**Kick-off: caged saucer drone for indoor play**

Our customer is a toy importer who supplies supermarket chains and renegotiates prices with them every year. It needs a cheap gift toy: a small four-rotor drone in a saucer-shaped guard cage, launched from the hand, with a one-button remote. We plan 200,000 sets a year. Cost matters more than performance, and assembly must be quick.

What it must do:

- Fit in 125 mm across and 70 mm high, to suit the shelf box, and weigh no more than 45 g without the remote.
- Hover for 0.09 h, a little over five minutes, on a 3.7 V supply at 10 W.
- At half charge, still give thrust of 1.2 times its weight.
- Respond to a hand 50 to 100 mm below it or off its left or right side.
- Keep a 12 mm fingertip off the turning blades from every direction.
- Survive a 1.5 m fall on to a wooden floor.
- Work and charge in dry rooms from 10 to 35 °C.
- Charge within an hour from the importer's existing 5 V lead. Its barrel plug is 2.0 x 0.6 mm and has a grip 7.5 mm across.
- Let the importer's repair desk change a broken propeller with a small screwdriver.
- Look like polished blue metal, with a coloured light visible from above.

The remote must fit within 60 x 50 x 15 mm, work with one thumb and be easy to find on a carpet. The set must satisfy EN IEC 62115. In particular, a child must not be able to reach any small battery without a tool, and the battery cover's screws must not come loose.

We have moulding, decorating, printing, metal pressing, electronics and hand-assembly lines. Local suppliers cover motors, batteries, springs, turned parts, rubber, foam, textiles and packaging.

## Design

**What the brief asks in numbers**

- Energy: 10 W x 0.09 h = 0.9 Wh.
- Mass: I estimate 41 g. The cell is 7.8 g, four motors are 7.6 g, and the three large mouldings are about 20 g.
- Thrust: 1.2 x 41 = 49 g, after what the guard takes from the airflow.
- Fall: 0.041 kg x 9.81 x 1.5 m = 0.60 J.

**1. Rotors that suit the cage's weight**

Four 36 mm propellers stand on a 46 mm square inside a 110 mm rim. Neighbours clear each other by 10 mm, and the tips clear the spokes by about 1.5 mm. Diagonal pairs share a hand, so their torques cancel.

The alternative is the full 125 mm, with 42 mm propellers. Hover power falls with diameter but rises with weight to the power 1.5. Frame and cage would grow from about 18 to 23 g and the craft to about 46 g. Power then changes by (46/41)^1.5 x 36/42 = 1.02, so the larger craft gains nothing, and it is over the 45 g.

**2. Motors wound for a sagging cell**

I choose 6 x 15 mm coreless motors, driving directly, with 0.65 ohm and 19,000 rpm per volt.

- Supply: the cell and its wiring have about 0.14 ohm. At half charge, 3.7 V - 5.5 A x 0.14 = 2.93 V.
- Speed: each motor takes 5.5/4 = 1.375 A, so (2.93 - 1.375 x 0.65) x 19,000 is about 39,000 rpm.
- Thrust: I estimate 61 g in free air and 52 g inside the guard. 52/41 = 1.27. The 52 g do not count what the two outer guard rings take at their full size.
- Torque: a steady climb needs 0.5 mN m and full thrust 0.6. The motor gives 0.49 mN m/A x 1.4 A = 0.69, less friction. Speeding up needs 1.2, and 2.6 A gives 1.27.
- Structure: the reaction is 1.2 mN m / 3 mm = 0.4 N at the motor's seat. Two bronze bushes carry the shaft.

A 1.3 ohm, 50,000 rpm winding would settle near 32,000 rpm. 52 x (32/39)² = 35 g, which does not lift the craft.

**3. Cell low, light on top**

The cell is a 3.7 V, 300 mAh pouch, 27 x 17 x 8.5 mm. It holds 1.11 Wh against the 0.97 that 0.09 h of hovering at 10.8 W needs. It lies in a 34 mm round tub, with the 29 mm square board above it. With the cell on top, it would cover the coloured LED, which shines through a 6 mm hole in the centre cover.

The socket hangs 1.4 mm above the cell. A 1 mm foam pad fills most of that and leaves 0.4 mm for swelling.

**4. A guard that opens above the blades**

Cage and frame meet at z = 32.3 mm, just above the propeller hubs at 31.7. The cage therefore lifts straight off, and every propeller is open to the repair desk. Eight pegs locate it and four screws hold it. A stub between each pair of pegs meets the screw bosses if the cage is put on 45 degrees out.

The cage is an 80 mm radius web, 1.1 mm thick, with keels under its ribs and its three outer rings. Its crown is a ring round an 8 mm hole. The cage's widest gap is about 9 mm on the slope. Below the blades, eight spokes and four rings form the lower guard. The two outer rings are 1.6 mm wide and 2.2 mm high.

**5. One moulding from rim to feet**

The lower frame joins rim, spokes, tub, motor pods and feet. Separate pods would add four joints in the path of the thrust. Each motor wedges into a tapered pod, and the cover's cup holds its top. The cover also clamps the board, so four screws secure motors and electronics together.

**6. One receiver for three beams and the remote**

Three 3 mm infrared LEDs look left, right and down through black silicone sleeves. One 38 kHz receiver looks through the tub's floor. A receiver for each beam would give stronger echoes, but adds two parts and their leads. One is cheaper, but whether it senses a hand at the sides stays open.

**7. Room for the importer's plug**

The plug comes in under the front spoke. An 8 mm wide passage clears its 7.5 mm grip. It cuts into the spoke from below, so the spoke is raised to z = 20.6 mm there and keeps 1.3 mm over the passage.

The slide switch is rated 0.5 A and cannot carry the motors' 5.5 A. It feeds only the electronics. With it off, the motors' transistors are held off.

**8. A remote whose button is part of its shell**

The yellow remote measures 52.4 x 42 x 11.2 mm with its LED. Its 15 mm button flexes on a neck cut in the top shell, which saves a separate button and spring. The bottom shell is the coin cell's cover. Its three screws have waists and stay captive in it.

**Making**

- Frame, cage, cover and remote shells: injection-moulded ABS. At 200,000 a year, the tools are spread over many pieces. Walls are mostly 0.9 to 1.2 mm, with draft. The frame needs three slides, for the plug hole and two emitter holes.
- Frame, cage and cover are metallised, then lacquered blue.
- Propellers: injection-moulded PA6, one tool for each hand.
- Boards: FR4, etched and reflowed.
- Foam is die cut. Sleeves are cut from silicone tube.
- Bought: motors, cell, LEDs, receiver, switches, socket and screws.

**Wires**

Motor leads rise through a duct beside each can and run inside the arms to the board's corners. A conical collar keeps them off each cover screw. Emitter leads follow the spokes below the blades and enter through notches in the cover. All are soldered, without plugs.

**Assembly and service**

1. Solder board, motors, emitters and, last, the cell into one harness.
2. Stick the tape, cell and pad into the tub.
3. Lay the board on its two pins.
4. Push in the motors and side emitters, and lay their leads.
5. Fit the cover and drive its screws from below.
6. Press on the propellers, matching hands.
7. Fit the cage and drive its screws from below.
8. Screw the remote's board into its top shell, then close the bottom.

A propeller change takes four screws. A motor or cell needs soldering.

**Check against the brief**

- Size: met, 110 mm of 125 across and 59.5 mm of 70 high.
- Mass: not shown. The estimate of 41 g is less than a tenth under the 45 g allowed; the first parts must be weighed.
- Hover of 0.09 h at 10 W: the power is missed by estimate, and the time is to be tested. At 39 g the craft would take 10 W, but the fourth guard ring and the stronger rings bring it to 41 g and 10 x (41/39)^1.5 = 10.8 W, before what they take from the airflow. Over 0.09 h that is 0.97 Wh, or 87% of the cell's energy.
- Thrust at half charge: 1.27 times weight by calculation; to be tested. The two outer guard rings may take 52 - 49 = 3 g of it at most. That is with cold windings: 40 K warmer, at 0.75 ohm, they would turn at about 37,700 rpm and leave 52 x (37.7/38.7)² = 49 g, with nothing for the rings. The craft must then lose weight.
- Hand sensing at 50 to 100 mm: to be tested. The side echoes are the weak point. The receiver sees only the lower edge of the right beam, and that from about 50 mm beyond the rim. If it misses a hand there, each side needs its own receiver.
- Fingertip: shown only for rigid rings. The cage keeps it out from above. With only three guard rings, about 12.2 mm would stay open between the third and the rim, and a finger could reach the tips from low at the side. The fourth ring leaves 4.6 mm below it and (2.3² + 5.5²)^0.5 = 6.0 mm above. It stands almost wholly outside the propellers' circles, but the thrust must be measured with it.
- Fall: to be tested.
- Charging time: 0.3 Ah / 0.36 A = 50 min, about 55 with the tail; to be tested.
- Room temperature: to be tested for charging. At 0.5 A the charger would warm its sensor by an estimated 18 K, and charging would pause at 50 - 18 = 32 °C. I set it to 0.36 A: 18 x 0.36/0.5 = 13 K, which allows 50 - 13 = 37 °C. The 13 K must still be measured, as 15 K would use up the margin. Flight at 10 and 35 °C isn't shown: a cold cell sags more, and the thrust must be worked out at both.
- Plug: it fits on paper, but with only 0.25 mm under the spoke; to be tested with the importer's lead.
- Propeller change: four screws free the cage, but the pressed-on hub sits only 0.5 mm above the motor's cup. Prising it off with a small screwdriver must be tried, and the gap widened if that fails.
- Blue metal look: met by the coating.
- Light from above: met. The crown's 8 mm hole lies over the cover's 6 mm one, where a closed disc would hide the LED from straight overhead. At a slant it shows through the web. The fall test must include the crown's ring.
- Remote: size met, 52.4 x 42 x 11.2 mm in 60 x 50 x 15; one thumb works it, and it is yellow. Each press strains the button's neck by at least 1.2 x 0.047/(2 x 3.3) = 0.9%; it must be cycled, and lengthened if it cracks.
- EN IEC 62115: to be tested. The remote's cover screws are captive. The craft's are not, but its cell is soldered in, is not for the user to change, and needs a screwdriver for both cage and cover. The test house must confirm that plain screws will do there.
- Price: not costed.
- Quick assembly: not shown; 13 screws and 14 soldered leads must be timed.

Grip sets the size of the outer rings. A 5 N fingertip pushing up midway along the third guard ring gives 5 x 31/8 = 19 N mm. In a section of 1.1 x 1.8 mm that would be about 35 MPa, close to the yield of ABS, and pushed sideways the ring would yield sooner. At 1.6 x 2.2 mm it bears about 21 MPa sideways. The fourth ring has a longer span: 5 x 36/8 = 23 N mm, or about 26 MPa. Cage rings only 1.1 mm thick would be weaker still. Their keels make the outer three 1.8 mm thick, and the longest span then bears 5 x 32/8 = 20 N mm, or about 26 MPa. The craft should be held by its tub, as a fingertip pressed in under the rim stops only about 1 mm from the blades. At 5 N the fourth ring alone gives 5 x 36³/(192 x 2,300 x 0.71) = 0.7 mm, so it must be stiffened or moved until a pressing finger stays clear.

**Open points**

Not yet in the model that follows: a saving of about 2 g, which would bring hovering back to 10 W before what the two outer guard rings take from the airflow. Whatever they take must be saved as well. Which parts can give it is still to be worked out. Nor is the fourth guard ring yet stiffened or moved to keep a pressing finger clear of the blades.

design.py (build123d, millimetres) builds the pieces and their assembly, and ends with product, the parts list, where each made piece names the folder of its shop programs. Its other words: bodies: what moves as one, the first standing still; joins: how the copies of a body hold; joints: a tree, each at 0 in the pose drawn; followers: pushed along until they touch; cables: drawn only; order: each copy with the way it comes from, and how far; show: about six seconds of the product at work; beside: lies by the product; limbs: a latch, tab or flap that bends as part of its piece; yearly: how many are made in a year; spec: the ratings, loads, sizes and flows of such a product; drives: what moves each axis; balances: it walks, flies, swims or balances. Part 1 of 2:

FILE: design.py
"""Hand-flown UFO quadcopter in a web cage, with its one-button infrared remote."""

import functools
import math

from build123d import *


UP = (Align.CENTER, Align.CENTER, Align.MIN)
DOWN = (Align.CENTER, Align.CENTER, Align.MAX)
OUTWARD = (Align.MIN, Align.CENTER)
CORNER = (Align.MIN, Align.MIN)
ABOVE, BELOW = [0, 0, 1], [0, 0, -1]
WALL = 0.9
DRAFT = 1
PRESS = 0.08  # interference of the motors' seats
LEAD_IN = 0.3

# Rotors
ROTOR_PITCH = 46
ROTOR_R = ROTOR_PITCH / math.sqrt(2)
CLOCKWISE, ANTICLOCKWISE = -1, 1
ROTORS = {  # bearing of the arm, hand, angle of the blades at rest
    "front left": (225, CLOCKWISE, 49),
    "front right": (315, ANTICLOCKWISE, 5),
    "rear right": (45, CLOCKWISE, 0),
    "rear left": (135, ANTICLOCKWISE, 0),
}

# Rim, where cage and frame meet
RIM_R = 55
JOINT_Z = 32.3
RIM_H, RIM_BORE_R, RIM_FOOT_R, RIM_LEAN = 2.2, 52.7, 53.6, 3
PEG_R, PEG_D, PEG_HOLE, PEG_L, PEG_PAIR = 53.4, 1.1, 1.3, 2.2, 7.2  # inside the band
STUB_W, STUB_H = 2.4, 1.5  # between the pegs; they meet the screws' bosses if the cage is put on 45 degrees out
RIM_BOSS_D, WELL_D, WELL_WALL, WELL_LIP_Z = 3.2, 3.0, 1.05, 26.3  # for the four screws of the rim

# Upper cage
CROWN_Z, DOME_R, DOME_T = 59.6, 80, 1.1
CROWN_R, CROWN_HOLE_D = 5.8, 8  # a ring, so that the light shows from straight above
WEB_RINGS, WEB_RING_W, WEB_EDGE_R = (11, 19, 26, 35.3, 44.8), 1.7, 52.1
WIDE_RIB, NARROW_RIB, KEEL_W, KEEL_H = 3.6, 2.3, 1.0, 0.7
WINDOW_CORNER, WINDOW_EDGE = 0.7, 0.35
BAND_T, BAND_DRAFT = 1.1, 2
SLOT_W, SLOT_H = 21, 3

# Lower frame
WEB_Z, DECK_Z = 18.4, 21.2
SWEEP_R = 40.8  # where the spokes begin to rise
SPOKE_W, SPOKE_T = 3.2, 1.6
SPOKE_DROP = 0.7  # the diagonal spokes are deeper by this
GUARD_RINGS = ((25.7, 0.9, 18.6, 20.2), (36, 0.9, 18.0, 21.0), (44.5, 1.6, 19.0, 21.2), (50.5, 1.6, 22.4, 24.6))  # radius, width, underside, top
TUB_R, TUB_Z, TUB_EDGE = 17, 2, 1.4
FLOOR_Z = TUB_Z + WALL
ARM_W, ARM_BLEND = 6.3, 9
POD_D = 7.8  # a full wall round the motor
POD_Z, POD_SHOULDER_Z, POD_DRAFT = 4.4, 8.6, 0.7
FOOT_D, FOOT_ROOT = 2.2, 0.6
LEDGE_D = 4.6  # room for the leads under the motor
DUCT_W, DUCT_REACH, DUCT_Z = 1.6, 3.9, 7  # for the motor leads
SCREW_R = 24.5  # the cover's screws
COLLAR_FOOT_D, COLLAR_TOP_D, COLLAR_H = 3.7, 2.6, 1.3  # round each of these screws; a motor lead wedges in on either side
EYE_D = 4  # in the floor, for the receiver and the down beam
VENT_D, VENT_PITCH, VENT_Y = 1.6, 3.2, 10.6
CELL_RIB_L, CELL_RIB_H, CELL_RIB_Y, CELL_PLAY = 3, 2.8, 9, 0.5
PILLAR_D, PIN_D, PIN_L = 2.2, 1.4, 1.8  # they carry and locate the board
KNOB_NOTCH_W, KNOB_NOTCH_Z, HOOD_Y = 5, 15.5, 19.9
PLUG_HOLE_D, PLUG_GRIP_D, ARCH_Z = 4.2, 8, 20.6  # the front spoke and the rings arch over the charging plug's grip

# Centre cover
COVER_WALL, COVER_H, COVER_EDGE, CUP_D, CUP_H = 1.0, 3.7, 1.0, 8.4, 4.1
CAP_R, CAP_H, LIGHT_D = 13.5, 4.8, 6
SHAFT_HOLE_D = 3.4
BOSS_D, POST_D, POST_BORE = 3.0, 3.4, 1.8
LEAD_NOTCH_W, LEAD_NOTCH_H = 3.6, 2.0
TAB_H = 2.8

# Coreless motor 0615, front face at z = 0; in its pod
MOTOR_D, MOTOR_L, MOTOR_Z = 6, 15, 24.2
SHAFT_D, SHAFT_OUT, SHAFT_IN = 0.8, 5, 14.3
CAN_T, CAN_L, CAN_HOLE_D, CAN_HOLE_R = 0.3, 14.4, 0.7, 2
TUBE_D, TUBE_L = 2.0, 10.4
BUSH_D, BUSH_L, BUSH_PLAY = 1.6, 1.2, 0.04
MAGNET_D, MAGNET_L = 4.2, 9.2
WINDING_D, WINDING_T, WINDING_L = 5.1, 0.3, 10.2
COMMUTATOR_D, COMMUTATOR_L = 1.3, 2.0
END_CAP_L, BRUSH_D = 2.6, 0.2

# Propeller, underside of the hub at z = 0
PROP_D, PROP_Z = 36, 25.8
HUB_D, HUB_H, HUB_BORE, HUB_BORE_L = 3.7, 5.9, 0.75, 3.4
BLADE_Z, BLADE_T, BLADE_EDGE, CAMBER = 2.8, 0.7, 0.45, 0.05
BLADE = ((1, 2.4, 32), (3.5, 3.8, 32), (6, 5.5, 29), (8.5, 6.2, 24), (11, 6.2, 19), (13.5, 5.9, 16), (16, 5.5, 13), (18.5, 5.0, 11))  # radius, chord, pitch angle
TIP_W, TIP_CORNER = 5.2, 1.5

# Main board, on the floors of the arms
BOARD_W, BOARD_T, BOARD_CORNER = 29, 0.8, 1.2
BOARD_Z = WEB_Z + WALL
BOARD_HOLES, BOARD_HOLE_D = ((-11.8, -5.8), (11.8, 5.8)), 1.5
MOTOR_PAD_R, MOTOR_PAD_SPREAD = 15, 1.85
CELL_PADS = ((-7, 12.2), (7, 12.2))  # plus, minus
EMITTER_PAD_X, EMITTER_PAD_Y = {-1: -10, 1: 12}, 1.1  # left, right
LEG_D, LEG_HOLE_D, LEG_L = 0.5, 0.9, 1.6

# Slide switch SK12D07 and 2.0 x 0.6 barrel socket, under the board's rear and front edges
SWITCH_L, SWITCH_W, SWITCH_H, SWITCH_TRAVEL = 8.6, 4.4, 4.7, 2
SWITCH_Y = (BOARD_W - SWITCH_W) / 2
SWITCH_PINS, SWITCH_LUGS = (-2, 0, 2), (-4.1, 4.1)
LUG_W, LUG_T, LUG_HOLE_D = 1.2, 0.4, 1.5
KNOB_W, KNOB_L, SLIDER_L, SLIDER_W = 2, 5, 5, 3
SOCKET_W, SOCKET_L, SOCKET_H, SOCKET_AXIS = 5, 9, 6, 4
SOCKET_NOSE_D, SOCKET_NOSE_L, BARREL_D, BARREL_PIN_D = 3.8, 1.3, 2.1, 0.6
SOCKET_LEGS = ((0, 9.8), (-2, 1.2), (2, 1.2))  # centre pin, shell, shell

# Cell 851725, 3.7 V 300 mAh, 27 long with its protection circuit. It lies on foam tape; the pad on it keeps the socket off the pouch and leaves it room to swell
CELL_W, CELL_L, CELL_T, CELL_SEAL = 17, 27, 8.5, 3.5
FOAM_W, FOAM_CORNER = 12, 1
TAPE_L, TAPE_T = 16, 0.5
PAD_L, PAD_T = 12, 1
CELL_Z = FLOOR_Z + TAPE_T

# Infrared parts: T-1 LEDs in black silicone tube, and one 38 kHz receiver
LED_D, LED_FLANGE_D, LED_FLANGE_T, LED_H, LED_LEG_L, LED_PITCH = 3, 3.8, 1, 5.2, 4, 2.5
SLEEVE_D, SLEEVE_BORE, SLEEVE_SEAT = 5.5, 3.5, 5.1
SIDE_SLEEVE_X, SIDE_SLEEVE_L, SIDE_LED_X, EYE_Z = 43.7, 9.5, 46.2, 25.3
SADDLE_X, SEAT_X, SEAT_FOOT_X, SEAT_TOP_X = 47.5, 50.4, 52.0, 54.2
DOWN_EYE, DOWN_LED_GAP = (12, -4.2), 2.4
DOWN_SLEEVE_L = BOARD_Z - FLOOR_Z  # shut in between the floor and the board
RECEIVER_EYE = (-12, 0)
RECEIVER_W, RECEIVER_L, RECEIVER_T, LENS_D, LENS_L = 5, 6.4, 2.6, 3.6, 2.5
RECEIVER_PITCH, LEG_SLEEVE_D = 2.54, 1.2

# Thread-forming screws: diameter, length, head diameter, head height
CRAFT_SCREW = (1.4, 5, 2.7, 1.15)
BOARD_SCREW = (1.4, 4, 2.7, 1.15)
REMOTE_SCREW, WAIST_D, THREAD_L = (1.7, 7, 3.2, 1.4), 1.2, 2.8  # captive, as EN IEC 62115 asks of a cell's cover
PILOT, TIP_ROOM = 0.8, 0.6

# Remote: origin under the button, on the seam; its LED points along +x
REMOTE_AT, REMOTE_TURN = (35, -81), 120
REMOTE_WALL = 1.2
LOBE, LOBE_R, TAIL_X, TAIL_R, NOTCH_R = (3, 8.6), 12.4, -28, 6, 3
SHELL_H, SHELL_EDGE, DRUM_R, DRUM_H, DRUM_EDGE = 5, 3.2, 14.8, 5.6, 0.5
NOSE_D, NOSE_X, REMOTE_LED_X = 7, 16.6, 13.2
LANYARD_X, LANYARD_W, LANYARD_L = -29.6, 5.2, 2.7
BUTTON_R, NECK_W, NECK_X = 7.5, 3.4, -10.8
BUTTON_SLOT = 1.0
RIPPLES, RIPPLE_W, RIPPLE_DEPTH, RIPPLE_GAP = (10.2, 11.4, 12.6), 0.5, 0.15, 9
REMOTE_PEGS, BOARD_SCREWS = ((-12.2, 9.2), (-12.2, -9.2)), ((8, 11), (8, -11))
REMOTE_PEG_D, REMOTE_HOLE_D, REMOTE_POST_D, REMOTE_REST_D = 1.4, 1.6, 3.4, 2.4
REMOTE_SCREWS, REMOTE_BOSS_D = ((-20, 0), (LOBE[0], 16.7), (LOBE[0], -16.7)), 3.8
REMOTE_BOARD = ((12, 14), (-8, 14), (-14.3, 10.8))  # half of its outline
REMOTE_BOARD_Z, REMOTE_BOARD_T = LEG_D / 2, 1.2
REMOTE_SCREW_Z, KEEPER_T, THREAD_ROOM_D = -3.3, 1, 2  # under their heads, the web that keeps them, and the pocket behind it
REMOTE_BOSS_Z = REMOTE_SCREW_Z + REMOTE_SCREW[1] - THREAD_L
COIN_X = -2.5  # CR2032
KEY_W, KEY_H, KEY_STEM_D, KEY_STEM_H, KEY_TRAVEL = 5.2, 1.1, 2, 1.5, 0.25
KEY_Z = REMOTE_BOARD_Z + REMOTE_BOARD_T
KEY_GAP, STUD_D, STUD_ROOT_D, STUD_ROOT_H = 0.3, 2, 10, 0.6
BUTTON_SWING = round(math.degrees((KEY_GAP + KEY_TRAVEL) / (STUD_D / 2 - NECK_X)), 1)


def lean(height, angle=DRAFT):
    return height * math.tan(math.radians(angle))


def pilot(screw):
    return round(PILOT * screw[0], 1)


def on_arm(bearing, along, across=0, z=0):
    """A point given along and across the arm that points to that bearing."""
    c, s = math.cos(math.radians(bearing)), math.sin(math.radians(bearing))
    return (along * c - across * s, along * s + across * c, z)


def star(inset):
    """Outline of the body: the tub, blended into four arms."""
    with BuildSketch() as outline:
        Circle(TUB_R - inset)
        with PolarLocations(0, 4, 45):
            Rectangle(ROTOR_R, ARM_W - 2 * inset, align=OUTWARD)
        armpits = [v for v in outline.vertices() if math.hypot(v.X, v.Y) < TUB_R + 1 and abs(v.Y) > 1]
        fillet(armpits, ARM_BLEND + inset)
    return outline.sketch


def rays(width, count, start, r0, r1):
    """Radial bars from r0 to r1."""
    with BuildSketch() as bars:
        with PolarLocations(r0, count, start):
            Rectangle(r1 - r0, width, align=OUTWARD)
    return bars.sketch


def peg(diameter, length):
    """A peg with its lead-in, standing on z = 0."""
    with BuildPart() as pin:
        Cylinder(diameter / 2, length, align=UP)
        chamfer(pin.edges().sort_by(Axis.Z)[-1], LEAD_IN)
    return pin.part


# ---------------------------------------------------------------- upper cage

@functools.cache
def dome(depth, band=None):
    """What lies more than depth under the dome's face, and more than band inside the rim's."""
    band = depth if band is None else band
    r, waist, top = RIM_R - band, JOINT_Z + SLOT_H, CROWN_Z + 1
    foot = r + lean(SLOT_H) * (1 if band > BAND_T / 2 else -1)
    with BuildPart() as body:
        with BuildSketch(Plane.XZ):
            Polygon((0, JOINT_Z), (foot, JOINT_Z), (r, waist), (r - lean(top - waist), top), (0, top), align=None)
            with Locations((0, CROWN_Z - DOME_R)):
                Circle(DOME_R - depth, mode=Mode.INTERSECT)
        revolve(axis=Axis.Z)
    return body.part.rotate(Axis.Z, 45)


def web_windows():
    with BuildSketch() as windows:
        Circle(WEB_EDGE_R)
        for r in reversed(WEB_RINGS):
            Circle(r + WEB_RING_W / 2, mode=Mode.SUBTRACT)
            Circle(r - WEB_RING_W / 2)
        Circle(CROWN_R, mode=Mode.SUBTRACT)
        add(rays(NARROW_RIB, 4, 0, WEB_RINGS[0], RIM_R), mode=Mode.SUBTRACT)
        add(rays(WIDE_RIB, 4, 45, 0, RIM_R), mode=Mode.SUBTRACT)
        fillet([v for v in windows.vertices() if abs(v.Y) > 0.1], WINDOW_CORNER)
    return windows.sketch


def cage_keels():
    """Stiffeners under the ribs, two under each wide one and one under each narrow one, and under the three outer rings."""
    with BuildPart() as keels:
        with BuildSketch(Plane.XY.offset(JOINT_Z)):
            for r in reversed(WEB_RINGS[2:]):
                Circle(r + WEB_RING_W / 2 - 0.15)
                Circle(r - WEB_RING_W / 2 + 0.15, mode=Mode.SUBTRACT)
            add(rays(WIDE_RIB - 0.3, 4, 45, CROWN_R, RIM_R))
            add(rays(WIDE_RIB - 0.3 - 2 * KEEL_W, 4, 45, 0, RIM_R), mode=Mode.SUBTRACT)
            add(rays(NARROW_RIB - 0.8, 4, 0, WEB_RINGS[0], RIM_R))
        extrude(amount=CROWN_Z - JOINT_Z)
        add(dome(DOME_T / 2), mode=Mode.INTERSECT)
        add(dome(DOME_T + KEEL_H, 0), mode=Mode.SUBTRACT)
    return keels.part


def peg_pairs():
    """Places of the paired pegs, over the four straight spokes."""
    along = math.sqrt(PEG_R ** 2 - (PEG_PAIR / 2) ** 2)
    return [on_arm(bearing, along, side * PEG_PAIR / 2, JOINT_Z) for bearing in range(0, 360, 90) for side in (1, -1)]


def cage_posts():
    with BuildPart() as posts:
        with Locations(*peg_pairs(), *[on_arm(b, PEG_R, 0, JOINT_Z) for b in range(45, 360, 90)]):
            Cone(RIM_BOSS_D / 2, RIM_BOSS_D / 2 + lean(8), 8, align=UP)
        add(dome(DOME_T / 2, 0.3), mode=Mode.INTERSECT)
    return posts.part


@functools.cache
def make_upper_cage():
    socket_l, bore, bore_l = PEG_L + 0.4, pilot(CRAFT_SCREW), CRAFT_SCREW[1] - RIM_H + TIP_ROOM
    with BuildPart() as cage:
        add(dome(0))
        fillet(cage.edges().filter_by(GeomType.CIRCLE).filter_by(lambda e: e.length > 300).sort_by(Axis.Z)[-1], 0.6)
        add(dome(DOME_T, BAND_T), mode=Mode.SUBTRACT)
        # eight slots leave eight skirts
        for k in range(8):
            with BuildSketch(Plane.YZ.rotated((0, 0, 22.5 + 45 * k)).offset(RIM_R - 5)) as slot:
                with Locations((0, JOINT_Z)):
                    Trapezoid(SLOT_W + 0.3, SLOT_H, 87, align=(Align.CENTER, Align.MIN))
                fillet(slot.vertices().group_by(Axis.Y)[-1], 0.5)
            extrude(amount=6, mode=Mode.SUBTRACT)
        # sockets for the frame's pegs, and a screw's boss under each wide rib
        add(cage_posts())
        with Locations(*peg_pairs()):
            Cone(PEG_HOLE / 2, PEG_HOLE / 2 - lean(socket_l), socket_l, align=UP, mode=Mode.SUBTRACT)
        with Locations((0, 0, JOINT_Z)), PolarLocations(PEG_R, 4, 45):
            Cone(bore / 2 + lean(bore_l / 2), bore / 2 - lean(bore_l / 2), bore_l, align=UP, mode=Mode.SUBTRACT)
        # the web, with its edges rounded
        with BuildSketch(Plane.XY.offset(JOINT_Z)):
            add(web_windows())
        extrude(amount=CROWN_Z - JOINT_Z + 1, mode=Mode.SUBTRACT)
        top = cage.faces().filter_by(GeomType.SPHERE).sort_by(lambda f: f.bounding_box().max.Z)[-1]
        fillet([e for wire in top.inner_wires() for e in wire.edges()], WINDOW_EDGE)
        add(cage_keels())
        # the crown's hole for the light, with its upper edge broken
        with Locations((0, 0, CROWN_Z - 0.1 - WINDOW_EDGE)):
            Cylinder(CROWN_HOLE_D / 2, 3, mode=Mode.SUBTRACT)
            Cone(CROWN_HOLE_D / 2, CROWN_HOLE_D / 2 + 1, 1, align=UP, mode=Mode.SUBTRACT)
    return cage.part


# ---------------------------------------------------------------- lower frame

@functools.cache
def dish(depth, drop=0):
    """The bowl that the spokes follow, that far above their undersides; inside them it ends at the rim's bore."""
    bottom, sweep = WEB_Z + depth - drop, SWEEP_R - drop
    radius = JOINT_Z - bottom
    with BuildPart() as bowl:
        with BuildSketch(Plane.XZ):
            with BuildLine():
                Polyline((sweep + radius, JOINT_Z), (0, JOINT_Z), (0, bottom), (sweep, bottom))
                RadiusArc((sweep, bottom), (sweep + radius, JOINT_Z), -radius)
            make_face()
            if depth > WALL / 2:
                Polygon((0, 0), (RIM_BORE_R - lean(JOINT_Z, RIM_LEAN), 0), (RIM_BORE_R, JOINT_Z), (0, JOINT_Z), align=None, mode=Mode.INTERSECT)
        revolve(axis=Axis.Z)
    return bowl.part.rotate(Axis.Z, 22.5)


def spoke(start, drop=0):
    """The underside and flanks of a spoke that runs from that radius along +x and sweeps up to the rim."""
    with BuildPart() as bar:
        extrude(rays(SPOKE_W, 1, 0, start, RIM_R), amount=JOINT_Z)
        add(dish(0, drop), mode=Mode.INTERSECT)
        fillet([e for e in bar.edges() if abs(e.center().Y) > 1 and e.center().X > start + 1 and e.center().Z < JOINT_Z - 1], 0.4)
    return bar.part


def spoke_grooves():
    """They make each straight spoke a shallow channel."""
    with BuildPart() as grooves:
        extrude(rays(SPOKE_W - 2 * WALL, 4, 0, TUB_R - 2 * WALL, RIM_BORE_R - 1), amount=JOINT_Z)
        add(dish(WALL), mode=Mode.INTERSECT)
    return grooves.part


def well_wall():
    """The top of a diagonal spoke swells round the well of a screw."""
    r, depth = WELL_D / 2 + WELL_WALL + lean(JOINT_Z - WELL_LIP_Z + 3), JOINT_Z - WEB_Z
    with BuildPart() as wall:
        with Locations((PEG_R, 0, JOINT_Z)):
            Cone(r - lean(depth), r, depth, align=DOWN)
        add(dish(0.1, SPOKE_DROP), mode=Mode.INTERSECT)
    return wall.part


def well_lip():
    """Closes the well on the inside, as high as the blades allow."""
    r = WELL_D / 2 + WELL_WALL - 0.03
    with BuildPart() as lip:
        with Locations((PEG_R, 0, WELL_LIP_Z)):
            Cone(r, r - lean(4, 1.5), 4, align=DOWN)
        add(dish(SPOKE_T - 0.2), mode=Mode.INTERSECT)
    return lip.part


def screw_well():
    """The driver's way up to a screw of the rim."""
    depth = JOINT_Z - RIM_H - WEB_Z
    with BuildPart() as well:
        with Locations((PEG_R, 0, JOINT_Z - RIM_H)):
            Cone(WELL_D / 2 + lean(depth), WELL_D / 2, depth, align=DOWN)
    return well.part


def emitter_seat(hanger):
    """The ring for the emitter at +x, or the web by which it hangs from the rim."""
    r, rim_z = SLEEVE_D / 2 + WALL, JOINT_Z - RIM_H
    low = EYE_Z - r - 0.1
    with BuildPart() as seat:
        with BuildSketch(Plane.YZ.offset(SEAT_X)), Locations((0, EYE_Z)):
            if hanger:
                Trapezoid(2 * r, JOINT_Z - WALL / 2 - EYE_Z, 90 + DRAFT, align=(Align.CENTER, Align.MIN))
            else:
                Circle(r)
        extrude(amount=RIM_R - SEAT_X)
        with BuildSketch(Plane.XZ):
            Polygon((SEAT_X, low), (SEAT_FOOT_X, low), (SEAT_TOP_X, rim_z + 0.1), (SEAT_TOP_X, JOINT_Z), (SEAT_X + lean(JOINT_Z - EYE_Z, 2), JOINT_Z), (SEAT_X, EYE_Z + 0.2), align=None)
        extrude(amount=2 * r, both=True, mode=Mode.INTERSECT)
    return seat.part


def emitter_saddle():
    """The lower half of the ring at +x runs on inward, and joins the spoke where that has its full section."""
    with BuildPart() as saddle:
        with BuildSketch(Plane.XY.offset(WEB_Z)), Locations((SADDLE_X, 0)):
            Rectangle(SEAT_X - SADDLE_X, SPOKE_W - 0.2, align=OUTWARD)
        extrude(amount=EYE_Z - WEB_Z)
        add(dish(0.4), mode=Mode.INTERSECT)
        with BuildSketch(Plane.YZ.offset(SADDLE_X)), Locations((0, EYE_Z)):
            Circle(SLEEVE_D / 2 + WALL)
            Rectangle(2 * SLEEVE_D, SLEEVE_D, align=(Align.CENTER, Align.MAX), mode=Mode.INTERSECT)
        extrude(amount=SEAT_X - SADDLE_X)
    return saddle.part


def plug_arch():
    """Makes up on top of the front spoke what the plug's way takes from under it."""
    with BuildPart() as arch:
        with BuildSketch(Plane.XY.offset(WEB_Z)):
            add(rays(SPOKE_W, 1, 270, TUB_R - WALL / 2, RIM_BORE_R))
        extrude(amount=ARCH_Z - WEB_Z)
        add(dish(WALL / 2), mode=Mode.INTERSECT)
    return arch.part


@functools.cache
def plug_way():
    """Room for the grip of a 2.0 x 0.6 barrel plug, from the tub's wall outward."""
    with BuildPart() as way:
        with BuildSketch(Plane.XZ.offset(TUB_R + 0.1)), Locations((0, BOARD_Z - SOCKET_AXIS)):
            Circle(PLUG_GRIP_D / 2)
        extrude(amount=RIM_R - TUB_R)
    return way.part


def board_pillar(x, y):
    """It stands on the tub's floor, tied to the wall, and its pin enters the board."""
    r, foot = math.hypot(x, y), FLOOR_Z - WALL / 2
    height = BOARD_Z - foot
    flare = lean(height, DRAFT / 2)
    with BuildPart() as pillar:
        with BuildSketch(Plane.YZ.offset(r)), Locations((0, foot)):
            Trapezoid(WALL + 2 * flare, height, 90 - DRAFT / 2, align=(Align.CENTER, Align.MIN))
        extrude(amount=TUB_R - r - 0.8 * WALL)
        with Locations((r, 0, foot)):
            Cone(PILLAR_D / 2 + flare, PILLAR_D / 2, height, align=UP)
        with Locations((r, 0, BOARD_Z)):
            add(peg(PIN_D, PIN_L))
    return pillar.part.rotate(Axis.Z, math.degrees(math.atan2(y, x)))


@functools.cache
def tub(inset):
    with BuildPart() as body:
        with BuildSketch(Plane.XZ) as profile:
            r = TUB_R - inset
            Polygon((0, TUB_Z + inset), (r - lean(WEB_Z - TUB_Z), TUB_Z + inset), (r, WEB_Z + inset), (0, WEB_Z + inset), align=None)
            fillet(profile.vertices().group_by(Axis.Y)[0].sort_by(Axis.X)[-1], TUB_EDGE - inset)
        revolve(axis=Axis.Z)
    return body.part.rotate(Axis.Z, 45)


def duct(inset, top):
    """The duct for the leads, on the inner side of the pod at +x."""
    with BuildPart() as body:
        with BuildSketch(Plane.XY.offset(DUCT_Z - WALL + inset)):
            with Locations((ROTOR_R - DUCT_REACH / 2, 0)):
                SlotCenterToCenter(DUCT_REACH, DUCT_W + 2 * (WALL - inset))
        extrude(amount=top - (DUCT_Z - WALL + inset), taper=-POD_DRAFT)
    return body.part


def pod():
    """A motor pod at +x, with its foot."""
    with BuildPart() as body:
        with BuildSketch(Plane.XZ) as profile:
            wall, foot = ROTOR_R + POD_D / 2, ROTOR_R + FOOT_D / 2
            with BuildLine():
                Polyline((foot, POD_Z), (foot - lean(POD_Z), 0), (ROTOR_R, 0), (ROTOR_R, DECK_Z), (wall + lean(DECK_Z - POD_SHOULDER_Z, POD_DRAFT), DECK_Z), (wall, POD_SHOULDER_Z))
                TangentArc((wall, POD_SHOULDER_Z), (foot, POD_Z), tangent=(-lean(1, POD_DRAFT), -1))
            make_face()
            fillet(profile.vertices().group_by(Axis.Y)[1], FOOT_ROOT)
            fillet(profile.vertices().group_by(Axis.Y)[0].sort_by(Axis.X)[-1], 0.7)
        revolve(axis=Axis((ROTOR_R, 0, 0), (0, 0, 1)))
        add(duct(0, WEB_Z + WALL / 2))
    return body.part


@functools.cache
def pod_room():
    """Seat for a 6 mm coreless motor, which wedges in its lowest third, with the way of its leads. The cover's cup holds its top."""
    with BuildPart() as room:
        with BuildSketch(Plane.XZ) as profile:
            r, ledge, floor = MOTOR_D / 2, MOTOR_Z - MOTOR_L, POD_Z + 1.3
            grip = r - PRESS / 2
            mouth = grip + lean(DECK_Z - ledge, POD_DRAFT)
            with Locations((ROTOR_R, 0)):
                Polygon((0, floor), (LEDGE_D / 2, floor), (LEDGE_D / 2 + 0.1, ledge), (grip, ledge), (mouth, DECK_Z - LEAD_IN), (mouth + LEAD_IN, DECK_Z), (0, DECK_Z), align=None)
            fillet(profile.vertices().group_by(Axis.Y)[0].sort_by(Axis.X)[-1], 2)
        revolve(axis=Axis((ROTOR_R, 0, 0), (0, 0, 1)))
        add(duct(WALL, DECK_Z))
    return room.part


@functools.cache
def knob_notch():
    """The switch's knob comes down through this, and stands out of its lower end."""
    with BuildPart() as notch:
        with BuildSketch(Plane.XY.offset(KNOB_NOTCH_Z)):
            with Locations((0, HOOD_Y)):
                Rectangle(KNOB_NOTCH_W, HOOD_Y - TUB_R + 2, align=(Align.CENTER, Align.MAX))
        extrude(amount=DECK_Z - KNOB_NOTCH_Z, taper=-DRAFT)
    return notch.part


def side_holes():
    """Start, way and diameter of the holes across the frame: two emitters and the charging plug."""
    return [((SADDLE_X - 0.5, 0, EYE_Z), (1, 0, 0), SLEEVE_SEAT), ((0.5 - SADDLE_X, 0, EYE_Z), (-1, 0, 0), SLEEVE_SEAT),
            ((0, 2 - TUB_R, BOARD_Z - SOCKET_AXIS), (0, -1, 0), PLUG_HOLE_D)]


@functools.cache
def make_lower_frame():
    with BuildPart() as frame:
        # rim and spokes
        with BuildSketch(Plane.XZ) as rim:
            low = JOINT_Z - RIM_H
            Polygon((RIM_BORE_R - 0.5, JOINT_Z), (RIM_BORE_R - 0.5, JOINT_Z - WALL / 2), (RIM_FOOT_R, low), (RIM_R - lean(RIM_H, BAND_DRAFT), low), (RIM_R, JOINT_Z), align=None)
            fillet(rim.vertices().group_by(Axis.Y)[0].sort_by(Axis.X)[-1], 0.3)
        revolve(axis=Axis.Z)
        with PolarLocations(0, 4):
            add(spoke(TUB_R - WALL))
        with PolarLocations(0, 4, 45):
            add(spoke(ROTOR_R, SPOKE_DROP))
            add(well_wall())
        with PolarLocations(0, 2):
            add(emitter_seat(hanger=True))
        add(dish(SPOKE_T), mode=Mode.SUBTRACT)
        add(spoke_grooves(), mode=Mode.SUBTRACT)
        with PolarLocations(0, 4, 45):
            add(well_lip())
            add(screw_well(), mode=Mode.SUBTRACT)
        with Locations((0, 0, JOINT_Z)), PolarLocations(PEG_R, 4, 45):
            Cylinder(WELL_D / 2, RIM_H, align=DOWN)
        with PolarLocations(0, 2):
            add(emitter_seat(hanger=False))
            add(emitter_saddle())
        add(plug_arch())
        # guard rings under the blades
        with BuildSketch(Plane.XZ):
            for r, width, z0, z1 in GUARD_RINGS:
                with Locations((r, (z0 + z1) / 2)):
                    RectangleRounded(width, z1 - z0, 0.3)
        revolve(axis=Axis.Z)
        add(plug_way(), mode=Mode.SUBTRACT)
        # body: arms, tub, pods, and a hood over the switch
        with BuildSketch(Plane.XY.offset(WEB_Z)):
            add(star(0))
            with Locations((0, HOOD_Y + WALL)):
                Rectangle(KNOB_NOTCH_W + 2 * WALL + 0.2, 6, align=(Align.CENTER, Align.MAX))
        extrude(amount=DECK_Z - WEB_Z)
        add(tub(0))
        with PolarLocations(0, 4, 45):
            add(pod())
        with BuildSketch(Plane.XY.offset(BOARD_Z)):
            add(star(WALL))
        extrude(amount=DECK_Z - BOARD_Z, mode=Mode.SUBTRACT)
        add(tub(WALL), mode=Mode.SUBTRACT)
        with PolarLocations(0, 4, 45):
            add(pod_room(), mode=Mode.SUBTRACT)
        add(knob_notch(), mode=Mode.SUBTRACT)
        # floor: ribs beside the cell, pillars for the board, two eyes and vents
        with BuildSketch(Plane.XY.offset(FLOOR_Z)):
            with GridLocations(CELL_W + 2 * CELL_PLAY + WALL, 2 * CELL_RIB_Y, 2, 2):
                Rectangle(WALL, CELL_RIB_L)
        extrude(amount=CELL_RIB_H)
        for hole in BOARD_HOLES:
            add(board_pillar(*hole))
        with BuildSketch(Plane.XY.offset(TUB_Z)):
            with Locations(RECEIVER_EYE, DOWN_EYE):
                Circle(EYE_D / 2)
            with GridLocations(VENT_PITCH, 2 * VENT_Y, 4, 2):
                Circle(VENT_D / 2)
        extrude(amount=WALL, mode=Mode.SUBTRACT)
        # collars shut the cover's screws off from the motor leads, and keep its bosses above them
        with Locations((0, 0, BOARD_Z)), PolarLocations(SCREW_R, 4, 45):
            Cone(COLLAR_FOOT_D / 2, COLLAR_TOP_D / 2, COLLAR_H, align=UP)
        # holes for the cover's screws, the emitters and the plug
        with Locations((0, 0, WEB_Z)), PolarLocations(SCREW_R, 4, 45):
            Cylinder(CRAFT_SCREW[0] / 2 + 0.1, WALL + COLLAR_H, align=UP, mode=Mode.SUBTRACT)
        for start, way, d in side_holes():
            with BuildSketch(Plane(origin=start, z_dir=way)):
                Circle(d / 2)
            extrude(amount=8, mode=Mode.SUBTRACT)
        # pegs that locate the cage, stubs that refuse it the wrong way round, and holes for its screws
        with Locations(*peg_pairs()):
            add(peg(PEG_D, PEG_L))
        with BuildSketch(Plane.XY.offset(JOINT_Z)):
            add(rays(STUB_W, 4, 0, RIM_BORE_R + 0.1, RIM_BORE_R + 0.1 + WALL))
        extrude(amount=STUB_H)
        with Locations((0, 0, JOINT_Z)), PolarLocations(PEG_R, 4, 45):
            Cylinder(CRAFT_SCREW[0] / 2 + 0.1, RIM_H, align=DOWN, mode=Mode.SUBTRACT)
    return frame.part


# ---------------------------------------------------------------- centre cover

@functools.cache
def cap(inset):
    """The cover's dome, or what lies that far under its face."""
    radius = (CAP_R ** 2 + CAP_H ** 2) / (2 * CAP_H)
    with BuildPart() as body:
        with BuildSketch(Plane.XZ):
            with Locations((0, COVER_H + CAP_H - radius)):
                Circle(radius - inset)
            with Locations((0, COVER_H - COVER_WALL / 2 - inset)):
                Rectangle(TUB_R, 2 * CAP_H, align=CORNER, mode=Mode.INTERSECT)
        revolve(axis=Axis.Z)
    return body.part


def cap_ribs():
    with BuildPart() as ribs:
        extrude(rays(COVER_WALL, 4, 45, LIGHT_D / 2 + 0.5, CAP_R - 2), amount=COVER_H + CAP_H)
        add(cap(COVER_WALL / 2), mode=Mode.INTERSECT)
        add(cap(COVER_WALL + 0.3), mode=Mode.SUBTRACT)
    return ribs.part


def board_posts():
    """They go over the frame's pins and hold the board down on its pillars."""
    foot, top = BOARD_Z + BOARD_T - DECK_Z, COVER_H - COVER_WALL / 2
    with BuildPart() as posts:
        with Locations(*[(x, y, foot) for x, y in BOARD_HOLES]):
            Cone(POST_D / 2 - lean(top - foot), POST_D / 2, top - foot, align=UP)
            Cone(POST_BORE / 2, POST_BORE / 2 - lean(top - foot), top - foot, align=UP, mode=Mode.SUBTRACT)
    return posts.part


@functools.cache
def lead_notches():
    with BuildPart() as notches:
        with BuildSketch(Plane.YZ) as gate:
            Trapezoid(LEAD_NOTCH_W, LEAD_NOTCH_H, 87, align=(Align.CENTER, Align.MIN))
            fillet(gate.vertices().group_by(Axis.Y)[-1], 0.5)
        extrude(amount=TUB_R + 1, both=True)
    return notches.part


@functools.cache
def make_centre_cover():
    ceiling, foot, bore = COVER_H - COVER_WALL, BOARD_Z + COLLAR_H - DECK_Z, pilot(CRAFT_SCREW)
    with BuildPart() as cover:
        extrude(star(0), amount=COVER_H, taper=DRAFT)
        fillet(cover.edges().group_by(Axis.Z)[-1], COVER_EDGE)
        add(cap(0))
        # a cup over each motor
        with PolarLocations(ROTOR_R, 4, 45):
            Cone(CUP_D / 2, CUP_D / 2 - lean(CUP_H), CUP_H, align=UP)
        fillet([e for e in cover.edges().filter_by(GeomType.CIRCLE) if abs(e.center().Z - CUP_H) < 0.01], 0.35)
        extrude(star(COVER_WALL), amount=ceiling, taper=DRAFT, mode=Mode.SUBTRACT)
        add(cap(COVER_WALL), mode=Mode.SUBTRACT)
        with PolarLocations(ROTOR_R, 4, 45):
            Cone(MOTOR_D / 2 + 0.15, MOTOR_D / 2 + 0.05, MOTOR_Z - DECK_Z, align=UP, mode=Mode.SUBTRACT)
            Cone(MOTOR_D / 2 + 0.1 + LEAD_IN, MOTOR_D / 2 + 0.1, LEAD_IN, align=UP, mode=Mode.SUBTRACT)
            Cylinder(SHAFT_HOLE_D / 2, CUP_H, align=UP, mode=Mode.SUBTRACT)
        Cylinder(LIGHT_D / 2, COVER_H + CAP_H, align=UP, mode=Mode.SUBTRACT)
        add(lead_notches(), mode=Mode.SUBTRACT)
        add(cap_ribs())
        add(board_posts())
        # screw bosses, tied to the arms' walls; they land on the frame's collars, above the motor leads
        with BuildSketch(Plane.XY.offset(ceiling)), PolarLocations(SCREW_R, 4, 45):
            Rectangle(COVER_WALL, ARM_W - COVER_WALL)
        extrude(amount=-ceiling, taper=DRAFT)
        with Locations((0, 0, foot)), PolarLocations(SCREW_R, 4, 45):
            Cone(BOSS_D / 2 - lean(ceiling - foot), BOSS_D / 2, ceiling - foot, align=UP)
            Cone(bore / 2 + 0.02, bore / 2 - 0.03, ceiling - foot, align=UP, mode=Mode.SUBTRACT)
        # a tab closes the notch over the switch and clocks the cover
        with BuildSketch():
            Circle(TUB_R)
            Circle(TUB_R - COVER_WALL, mode=Mode.SUBTRACT)
            Rectangle(KNOB_NOTCH_W - 0.2, TUB_R + 1, align=(Align.CENTER, Align.MIN), mode=Mode.INTERSECT)
        extrude(amount=-TAB_H, taper=DRAFT)
    return cover.part


# ---------------------------------------------------------------- propellers

def blade_line(r, chord, pitch, hand):
    """Trailing edge, middle and leading edge of the blade's mean line at that radius."""
    y, z = hand * chord / 2 * math.cos(math.radians(pitch)), chord / 2 * math.sin(math.radians(pitch))
    return Vector(r, -y, BLADE_Z - z), Vector(r, 0, BLADE_Z + CAMBER * chord), Vector(r, y, BLADE_Z + z)


def blade():
    """One blade along +x, for anticlockwise turning."""
    with BuildPart() as vane:
        for r, chord, pitch in BLADE:
            tail, middle, nose = [Vector(p.Y, p.Z) for p in blade_line(r, chord, pitch, ANTICLOCKWISE)]
            edge, half = Vector(0, BLADE_EDGE / 2), Vector(0, BLADE_T / 2 / math.cos(math.radians(pitch)))
            with BuildSketch(Plane.YZ.offset(r)):
                with BuildLine():
                    ThreePointArc(tail + edge, middle + half, nose + edge)
                    Line(nose + edge, nose - edge)
                    ThreePointArc(nose - edge, middle - half, tail - edge)
                    Line(tail - edge, tail + edge)
                make_face()
        loft()
        with BuildSketch() as plan:
            Polygon((0, -PROP_D / 4), (PROP_D / 2, -TIP_W / 2), (PROP_D / 2, TIP_W / 2), (0, PROP_D / 4), align=None)
            fillet(plan.vertices().group_by(Axis.X)[-1], TIP_CORNER)
        extrude(amount=HUB_H, mode=Mode.INTERSECT)
    return vane.part


@functools.cache
def make_anticlockwise_propeller():
    with BuildPart() as propeller:
        with BuildSketch(Plane.YZ) as hub:
            r = HUB_D / 2
            Polygon((0, 0), (r, 0), (r, HUB_H), (0, HUB_H), align=None)
            fillet(hub.vertices().group_by(Axis.Y)[-1].sort_by(Axis.X)[-1], r - 0.5)
            fillet(hub.vertices().group_by(Axis.Y)[0].sort_by(Axis.X)[-1], 0.4)
        revolve(axis=Axis.Z)
        with PolarLocations(0, 2):
            add(blade())
        # press fit on the motor's 0.8 shaft, which stops on the bore's floor
        Cylinder(HUB_BORE / 2, HUB_BORE_L, align=UP, mode=Mode.SUBTRACT)
        Cone(HUB_BORE / 2 + LEAD_IN, HUB_BORE / 2, LEAD_IN, align=UP, mode=Mode.SUBTRACT)
    return propeller.part


@functools.cache
def make_clockwise_propeller():
    with BuildPart() as propeller:
        add(mirror(make_anticlockwise_propeller(), about=Plane.XZ, mode=Mode.PRIVATE))
    return propeller.part


# ---------------------------------------------------------------- motor

def make_motor_can():
    """Drawn can with the tube that carries the magnet and the bushes."""
    with BuildPart() as can:
        Cylinder(MOTOR_D / 2, CAN_L, align=DOWN)
        fillet(can.edges().sort_by(Axis.Z)[-1], CAN_T)
        with Locations((0, 0, -CAN_T)):
            Cylinder(MOTOR_D / 2 - CAN_T, CAN_L, align=DOWN, mode=Mode.SUBTRACT)
        Cylinder(TUBE_D / 2, TUBE_L, align=DOWN)
        Cylinder(BUSH_D / 2, TUBE_L, align=DOWN, mode=Mode.SUBTRACT)
        with PolarLocations(CAN_HOLE_R, 2):
            Cylinder(CAN_HOLE_D / 2, CAN_T, align=DOWN, mode=Mode.SUBTRACT)
    return can.part


def tube(outer, inner, length):
    with BuildPart() as piece:
        with BuildSketch():
            Circle(outer / 2)
            Circle(inner / 2, mode=Mode.SUBTRACT)
        extrude(amount=length)
    return piece.part


def make_motor_magnet():
    return tube(MAGNET_D, TUBE_D, MAGNET_L)


def make_motor_bush():
    return tube(BUSH_D, SHAFT_D + BUSH_PLAY, BUSH_L)


def make_motor_shaft():
    with BuildPart() as shaft:
        with Locations((0, 0, -SHAFT_IN)):
            Cylinder(SHAFT_D / 2, SHAFT_IN + SHAFT_OUT, align=UP)
        chamfer(shaft.edges().filter_by(GeomType.CIRCLE), 0.1)
    return shaft.part


def make_motor_winding():
    """Ironless copper cup on its hub, with the commutator under it."""
    web = -TUBE_L - 0.1
    with BuildPart() as cup:
        with Locations((0, 0, web - 1)):
            Cylinder(WINDING_D / 2, WINDING_L, align=UP)
            Cylinder(COMMUTATOR_D / 2, COMMUTATOR_L, align=DOWN)
        with Locations((0, 0, web)):
            Cylinder(WINDING_D / 2 - WINDING_T, WINDING_L, align=UP, mode=Mode.SUBTRACT)
        Cylinder(SHAFT_D / 2, MOTOR_L, align=DOWN, mode=Mode.SUBTRACT)
    return cup.part


def make_motor_end_cap():
    """Plastic plug with a thrust face for the shaft, and two wire brushes."""
    bore, floor = MOTOR_D / 2 - CAN_T - 0.6, -SHAFT_IN - 0.05
    with BuildPart() as plug:
        with Locations((0, 0, -MOTOR_L)):
            Cylinder(MOTOR_D / 2 - 0.05, MOTOR_L - CAN_L, align=UP)
            Cylinder(MOTOR_D / 2 - CAN_T, END_CAP_L, align=UP)
        with Locations((0, 0, floor)):
            Cylinder(bore, END_CAP_L, align=UP, mode=Mode.SUBTRACT)
        with Locations((0, 0, END_CAP_L - MOTOR_L - 0.5)), PolarLocations((COMMUTATOR_D + BRUSH_D) / 2 + 0.01, 2):
            with Locations((0, bore / 2 - 0.2)):
                Cylinder(BRUSH_D / 2, bore + 0.6, rotation=(90, 0, 0))
    return plug.part


# ---------------------------------------------------------------- electrics of the craft

def down_led_legs():
    return [(DOWN_EYE[0], DOWN_EYE[1] + side * LED_PITCH / 2) for side in (1, -1)]


def receiver_legs():
    """Signal, minus, plus."""
    return [(RECEIVER_EYE[0], RECEIVER_EYE[1] + k * RECEIVER_PITCH) for k in (-1, 0, 1)]


def make_main_board():
    with BuildPart() as board:
        with BuildSketch() as outline:
            Rectangle(BOARD_W, BOARD_W)
            chamfer(outline.vertices(), BOARD_CORNER)
            with Locations(*BOARD_HOLES):
                Circle(BOARD_HOLE_D / 2, mode=Mode.SUBTRACT)
            with Locations(*[(x, SWITCH_Y) for x in SWITCH_PINS], *[(x, y - BOARD_W / 2) for x, y in SOCKET_LEGS], *down_led_legs(), *receiver_legs()):
                Circle(LEG_HOLE_D / 2, mode=Mode.SUBTRACT)
            with Locations(*[(x, SWITCH_Y) for x in SWITCH_LUGS]):
                Circle(LUG_HOLE_D / 2, mode=Mode.SUBTRACT)
        extrude(amount=BOARD_T)
    return board.part


def make_switch_case():
    """Hangs under the board from z = 0, its knob toward +y."""
    with BuildPart() as case:
        Box(SWITCH_L, SWITCH_W, SWITCH_H, align=DOWN)
        with Locations((0, 0, -SWITCH_H / 2)):
            Box(SLIDER_L + SWITCH_TRAVEL, SLIDER_W + 0.1, SLIDER_W + 0.1, mode=Mode.SUBTRACT)
            Box(KNOB_W + SWITCH_TRAVEL + 0.2, SWITCH_W, KNOB_W + 0.2, align=(Align.CENTER, Align.MIN, Align.CENTER), mode=Mode.SUBTRACT)
        with Locations(*[(x, 0) for x in SWITCH_PINS]):
            Cylinder(LEG_D / 2, LEG_L, align=UP)
        with Locations(*[(x, 0) for x in SWITCH_LUGS]):
            Box(LUG_T, LUG_W, LEG_L, align=UP)
    return case.part


def make_switch_slider():
    with BuildPart() as slider:
        Box(SLIDER_L, SLIDER_W, SLIDER_W)
        Box(KNOB_W, SWITCH_W / 2 + KNOB_L, KNOB_W, align=(Align.CENTER, Align.MIN, Align.CENTER))
        chamfer(slider.edges().group_by(Axis.Y)[-1], 0.2)
    return slider.part


def make_charging_socket():
    """Hangs under the board from z = 0, its mouth toward -y."""
    with BuildPart() as socket:
        Box(SOCKET_W, SOCKET_L, SOCKET_H, align=(Align.CENTER, Align.MIN, Align.MAX))
        with Locations(Location((0, -SOCKET_NOSE_L, -SOCKET_AXIS), (-90, 0, 0))):
            Cylinder(SOCKET_NOSE_D / 2, SOCKET_NOSE_L, align=UP)
            Cylinder(BARREL_D / 2, SOCKET_L - 1, align=UP, mode=Mode.SUBTRACT)
            with Locations((0, 0, 1)):
                Cylinder(BARREL_PIN_D / 2, SOCKET_L - 1, align=UP)
        with Locations((0, SOCKET_L, 0)):
            Box(1.2, 1.2, 1, align=(Align.CENTER, Align.MIN, Align.MAX))
        with Locations(*SOCKET_LEGS):
            Cylinder(LEG_D / 2, LEG_L, align=UP)
    return socket.part


def make_cell():
    """Pouch cell; its protection circuit is taped into the thinner end, at +y."""
    with BuildPart() as cell:
        with Locations((0, -CELL_SEAL / 2)):
            Box(CELL_W, CELL_L - CELL_SEAL, CELL_T, align=UP)
        fillet(cell.edges(), 1.5)
        with BuildSketch(Plane.XY.offset(1.5)):
            with Locations((0, CELL_L / 2)):
                RectangleRounded(CELL_W - 1, 2 * CELL_SEAL, 1.5, align=(Align.CENTER, Align.MAX))
        extrude(amount=CELL_T - 3)
    return cell.part


def foam(length, thickness):
    with BuildPart() as pad:
        with BuildSketch():
            RectangleRounded(FOAM_W, length, FOAM_CORNER)
        extrude(amount=thickness)
    return pad.part


def make_cell_tape():
    return foam(TAPE_L, TAPE_T)


def make_cell_pad():
    return foam(PAD_L, PAD_T)


def make_infrared_led():
    with BuildPart() as led:
        Cylinder(LED_D / 2, LED_H, align=UP)
        fillet(led.edges().sort_by(Axis.Z)[-1], LED_D / 2 - 0.05)
        Cylinder(LED_FLANGE_D / 2, LED_FLANGE_T, align=UP)
        with GridLocations(LED_PITCH, 0, 2, 1):
            Box(LEG_D, LEG_D, LED_LEG_L, align=DOWN)
    return led.part


def make_side_sleeve():
    return tube(SLEEVE_D, SLEEVE_BORE, SIDE_SLEEVE_L)


def make_down_sleeve():
    return tube(SLEEVE_D, SLEEVE_BORE, DOWN_SLEEVE_L)


def make_infrared_receiver():
    """Its lens looks down from z = 0. The legs are folded up behind it and sleeved as far as the board"""
    reach = BOARD_Z - FLOOR_Z - RECEIVER_T
    with BuildPart() as receiver:
        Cylinder(LENS_D / 2, LENS_L, align=DOWN)
        fillet(receiver.edges().sort_by(Axis.Z)[0], LENS_D / 2 - 0.2)
        Box(RECEIVER_W, RECEIVER_L, RECEIVER_T, align=UP)
        with Locations((0, 0, RECEIVER_T)), GridLocations(0, RECEIVER_PITCH, 1, 3):
            Cylinder(LEG_SLEEVE_D / 2, reach, align=UP)
            Box(LEG_D, LEG_D, reach + LEG_L, align=UP)
    return receiver.part


def tapping_screw(d, length, head_d, head_h):
    with BuildPart() as screw:
        Cylinder(head_d / 2, head_h, align=UP)
        fillet(screw.edges().sort_by(Axis.Z)[-1], head_h / 2)
        with Locations((0, 0, head_h)), PolarLocations(0, 2, 0, 180):
            Box(0.6 * head_d, 0.15 * head_d, 0.6 * head_h, align=DOWN, mode=Mode.SUBTRACT)
        Cylinder(d / 2, length - 0.8 * d, align=DOWN)
        with Locations((0, 0, -length)):
            Cone(0.1 * d, d / 2, 0.8 * d, align=UP)
    return screw.part


def make_craft_screw():
    return tapping_screw(*CRAFT_SCREW)


# ---------------------------------------------------------------- remote

def heart(inset):
    """Two lobes that taper to a round tail."""
    run = Vector(LOBE[0] - TAIL_X, LOBE[1])
    angle = math.atan2(run.Y, run.X) + math.acos((TAIL_R - LOBE_R) / run.length)
    touch = lambda x, y, r, side: (x + (r - inset) * math.cos(angle), side * (y + (r - inset) * math.sin(angle)))
    tail, notch = (TAIL_X - TAIL_R + inset, 0), (LOBE[0] + math.sqrt((LOBE_R - inset) ** 2 - LOBE[1] ** 2), 0)
    with BuildSketch() as outline:
        with BuildLine():
            ThreePointArc(touch(TAIL_X, 0, TAIL_R, 1), tail, touch(TAIL_X, 0, TAIL_R, -1))
            for side in (1, -1):
                Line(touch(TAIL_X, 0, TAIL_R, side), touch(*LOBE, LOBE_R, side))
                ThreePointArc(touch(*LOBE, LOBE_R, side), (LOBE[0], side * (LOBE[1] + LOBE_R - inset)), notch)
        make_face()
        fillet(outline.vertices().sort_by(Axis.X)[-1], NOTCH_R + inset)
    return outline.sketch


@functools.cache
def remote_half(inset):
    """Half of the remote's body, above the seam, or what lies that far inside it."""
    with BuildPart() as drum:
        Cone(DRUM_R - inset, DRUM_R - inset - lean(DRUM_H, 2), DRUM_H - inset, align=UP)
        fillet(drum.edges().sort_by(Axis.Z)[-1], DRUM_EDGE)
    with BuildPart() as half:
        extrude(heart(inset), amount=SHELL_H - inset, dir=(0, 0, 1))
        fillet(half.edges().group_by(Axis.Z)[-1], SHELL_EDGE - inset)
        add(drum.part)
    return half.part


@functools.cache
def remote_room():
    """The hollow of a shell; it ends short of the lanyard's eye."""
    with BuildPart() as room:
        add(remote_half(REMOTE_WALL))
        with Locations((LANYARD_X + LANYARD_L / 2 + REMOTE_WALL, 0)):
            Box(10, 20, 2 * DRUM_H, align=(Align.MAX, Align.CENTER, Align.CENTER), rotation=(0, 2, 0), mode=Mode.SUBTRACT)
    return room.part


@functools.cache
def led_seat():
    """Bore for a T-1 LED in the nose, with a shoulder for its flange."""
    with BuildPart() as seat:
        with Locations(Location((REMOTE_LED_X + LED_FLANGE_T + 0.1, 0, 0), (0, 90, 0))):
            Cylinder(LED_D / 2 + 0.05, LED_H, align=UP)
            Cylinder(LED_FLANGE_D / 2 + 0.1, 3, align=DOWN)
    return seat.part


@functools.cache
def remote_shell():
    """What both shells share: the wall, the nose for the LED and the eye for a lanyard."""
    with BuildPart() as shell:
        with BuildSketch() as nose:
            with Locations((LOBE_R - 2, 0)):
                Rectangle(NOSE_X - LOBE_R + 2, NOSE_D / 2, align=CORNER)
            fillet(nose.vertices().group_by(Axis.X)[-1].sort_by(Axis.Y)[-1], 1.4)
        revolve(axis=Axis.X, revolution_arc=180)
        add(remote_half(0))
        add(remote_room(), mode=Mode.SUBTRACT)
        add(led_seat(), mode=Mode.SUBTRACT)
        for z, more in ((0, 0), (SHELL_H + 0.1, 0.1)):
            with BuildSketch(Plane.XY.offset(z)), Locations((LANYARD_X, 0)):
                Ellipse(LANYARD_L / 2 + more, LANYARD_W / 2 + more)
        loft(mode=Mode.SUBTRACT)
    return shell.part


def button_slot():
    with BuildSketch() as slot:
        Circle(BUTTON_R + BUTTON_SLOT)
        Rectangle(-NECK_X, NECK_W + 2 * BUTTON_SLOT, align=(Align.MAX, Align.CENTER))
        Circle(BUTTON_R, mode=Mode.SUBTRACT)
        Rectangle(-NECK_X, NECK_W, align=(Align.MAX, Align.CENTER), mode=Mode.SUBTRACT)
        with Locations((NECK_X, 0)), GridLocations(0, NECK_W + BUTTON_SLOT, 1, 2):
            Circle(BUTTON_SLOT / 2)
    return slot.sketch

@functools.cache
def make_remote_top():
    ceiling, stud_z = SHELL_H - REMOTE_WALL, KEY_Z + KEY_STEM_H + KEY_GAP
    with BuildPart() as top:
        add(remote_shell())
        # the button, on its neck, with a stud that presses the key
        with BuildSketch(Plane.XY.offset(DRUM_H)):
            add(button_slot())
        extrude(amount=-REMOTE_WALL, mode=Mode.SUBTRACT)
        with Locations((0, 0, DRUM_H - REMOTE_WALL)):
            Cone(STUD_D, STUD_ROOT_D / 2, STUD_ROOT_H, align=DOWN)
            Cylinder(STUD_D / 2, DRUM_H - REMOTE_WALL - stud_z, align=DOWN)
        with BuildSketch(Plane.XY.offset(DRUM_H)):
            for r in reversed(RIPPLES):
                Circle(r + RIPPLE_W / 2)
                Circle(r - RIPPLE_W / 2, mode=Mode.SUBTRACT)
            Rectangle(DRUM_R, RIPPLE_GAP, align=(Align.MAX, Align.CENTER), mode=Mode.SUBTRACT)
        extrude(amount=-RIPPLE_DEPTH, mode=Mode.SUBTRACT)
        # the board is screwed to two posts, and stays here when the cell is changed; two more take the bottom's pegs
        with Locations(*[(x, y, KEY_Z) for x, y in BOARD_SCREWS + REMOTE_PEGS]):
            Cone(REMOTE_POST_D / 2, REMOTE_POST_D / 2 + 0.1, DRUM_H - REMOTE_WALL + 0.1 - KEY_Z, align=UP)
        with Locations(*[(x, y, KEY_Z) for x, y in BOARD_SCREWS]):
            Cylinder(pilot(BOARD_SCREW) / 2, BOARD_SCREW[1] - REMOTE_BOARD_T + TIP_ROOM, align=UP, mode=Mode.SUBTRACT)
        with Locations(*[(x, y, KEY_Z) for x, y in REMOTE_PEGS]):
            Cylinder(REMOTE_HOLE_D / 2, ceiling - KEY_Z, align=UP, mode=Mode.SUBTRACT)
        # bosses for the bottom's screws
        with Locations(*[(x, y, REMOTE_BOSS_Z) for x, y in REMOTE_SCREWS]):
            Cone(REMOTE_BOSS_D / 2, REMOTE_BOSS_D / 2 + 0.1, ceiling + 0.1 - REMOTE_BOSS_Z, align=UP)
            Cylinder(pilot(REMOTE_SCREW) / 2, THREAD_L + TIP_ROOM, align=UP, mode=Mode.SUBTRACT)
    return top.part


@functools.cache
def make_remote_bottom():
    floor, keeper = REMOTE_WALL - DRUM_H - 0.1, REMOTE_SCREW_Z + KEEPER_T
    with BuildPart() as bottom:
        add(mirror(remote_shell(), about=Plane.XY, mode=Mode.PRIVATE))
        # posts under the board, with pegs that pass through it into the top shell
        with Locations(*[(x, y, REMOTE_BOARD_Z) for x, y in REMOTE_PEGS]):
            Cone(REMOTE_REST_D / 2 + 0.1, REMOTE_REST_D / 2, REMOTE_BOARD_Z - floor, align=DOWN)
            add(peg(REMOTE_PEG_D, REMOTE_BOARD_T + 1.8))
        # each screw is driven through a web once; undone, its thread lies in the pillar's pocket and its waist in the web
        with Locations(*[(x, y, keeper) for x, y in REMOTE_SCREWS]):
            Cylinder(REMOTE_SCREW[2] / 2 + 0.2 + REMOTE_WALL + 0.2, SHELL_H - REMOTE_WALL + keeper + 0.1, align=DOWN)
            Cone(REMOTE_BOSS_D / 2 + 0.1, REMOTE_BOSS_D / 2, REMOTE_BOSS_Z - keeper, align=UP)
            Cone(THREAD_ROOM_D / 2, THREAD_ROOM_D / 2 + 0.05, REMOTE_BOSS_Z - keeper, align=UP, mode=Mode.SUBTRACT)
            Cylinder(pilot(REMOTE_SCREW) / 2, KEEPER_T, align=DOWN, mode=Mode.SUBTRACT)
        # wells for the screws' heads
        with Locations(*[(x, y, REMOTE_SCREW_Z) for x, y in REMOTE_SCREWS]):
            Cylinder(REMOTE_SCREW[2] / 2 + 0.2, SHELL_H, align=DOWN, mode=Mode.SUBTRACT)
    return bottom.part


def remote_board_outline():
    return [*REMOTE_BOARD, *[(x, -y) for x, y in reversed(REMOTE_BOARD)]]


def make_remote_board():
    with BuildPart() as board:
        with BuildSketch():
            Polygon(*remote_board_outline(), align=None)
            with Locations(*REMOTE_PEGS, *BOARD_SCREWS):
                Circle(REMOTE_HOLE_D / 2, mode=Mode.SUBTRACT)
        extrude(amount=REMOTE_BOARD_T)
    return board.part


def make_key_case():
    with BuildPart() as case:
        Box(KEY_W, KEY_W, KEY_H, align=UP)
        chamfer(case.edges().filter_by(Axis.Z), 0.8)
        with Locations((0, 0, 0.3)):
            Cylinder(KEY_STEM_D / 2 + 0.55, 0.3 + KEY_TRAVEL, align=UP, mode=Mode.SUBTRACT)
            Cylinder(KEY_STEM_D / 2 + 0.03, KEY_H, align=UP, mode=Mode.SUBTRACT)
    return case.part


def make_key_stem():
    with BuildPart() as stem:
        with Locations((0, 0, 0.3 + KEY_TRAVEL)):
            Cylinder(KEY_STEM_D / 2 + 0.5, 0.3, align=UP)
            Cylinder(KEY_STEM_D / 2, KEY_STEM_H - 0.3 - KEY_TRAVEL, align=UP)
    return stem.part


def make_remote_screw():
    """Captive: between head and thread the shank is no thicker than the thread's root."""
    with BuildPart() as screw:
        add(tapping_screw(*REMOTE_SCREW))
        with BuildSketch():
            Circle(REMOTE_SCREW[0])
            Circle(WAIST_D / 2, mode=Mode.SUBTRACT)
        extrude(amount=THREAD_L - REMOTE_SCREW[1], mode=Mode.SUBTRACT)
    return screw.part


def make_board_screw():
    return tapping_screw(*BOARD_SCREW)


# ---------------------------------------------------------------- assembly

def at_rotor(name, z, turned=True):
    bearing, hand, angle = ROTORS[name]
    return Location(on_arm(bearing, ROTOR_R, 0, z), (0, 0, angle if turned else bearing))


def in_remote(x=0, y=0, z=0, turn=(0, 0, 0)):
    return Location((*REMOTE_AT, DRUM_H), (0, 0, REMOTE_TURN)) * Location((x, y, z), turn)


if __name__ == "__main__":
    can, magnet, bush, end_cap = make_motor_can(), make_motor_magnet(), make_motor_bush(), make_motor_end_cap()
    shaft, winding = make_motor_shaft(), make_motor_winding()
    led, side_sleeve, screw = make_infrared_led(), make_side_sleeve(), make_craft_screw()
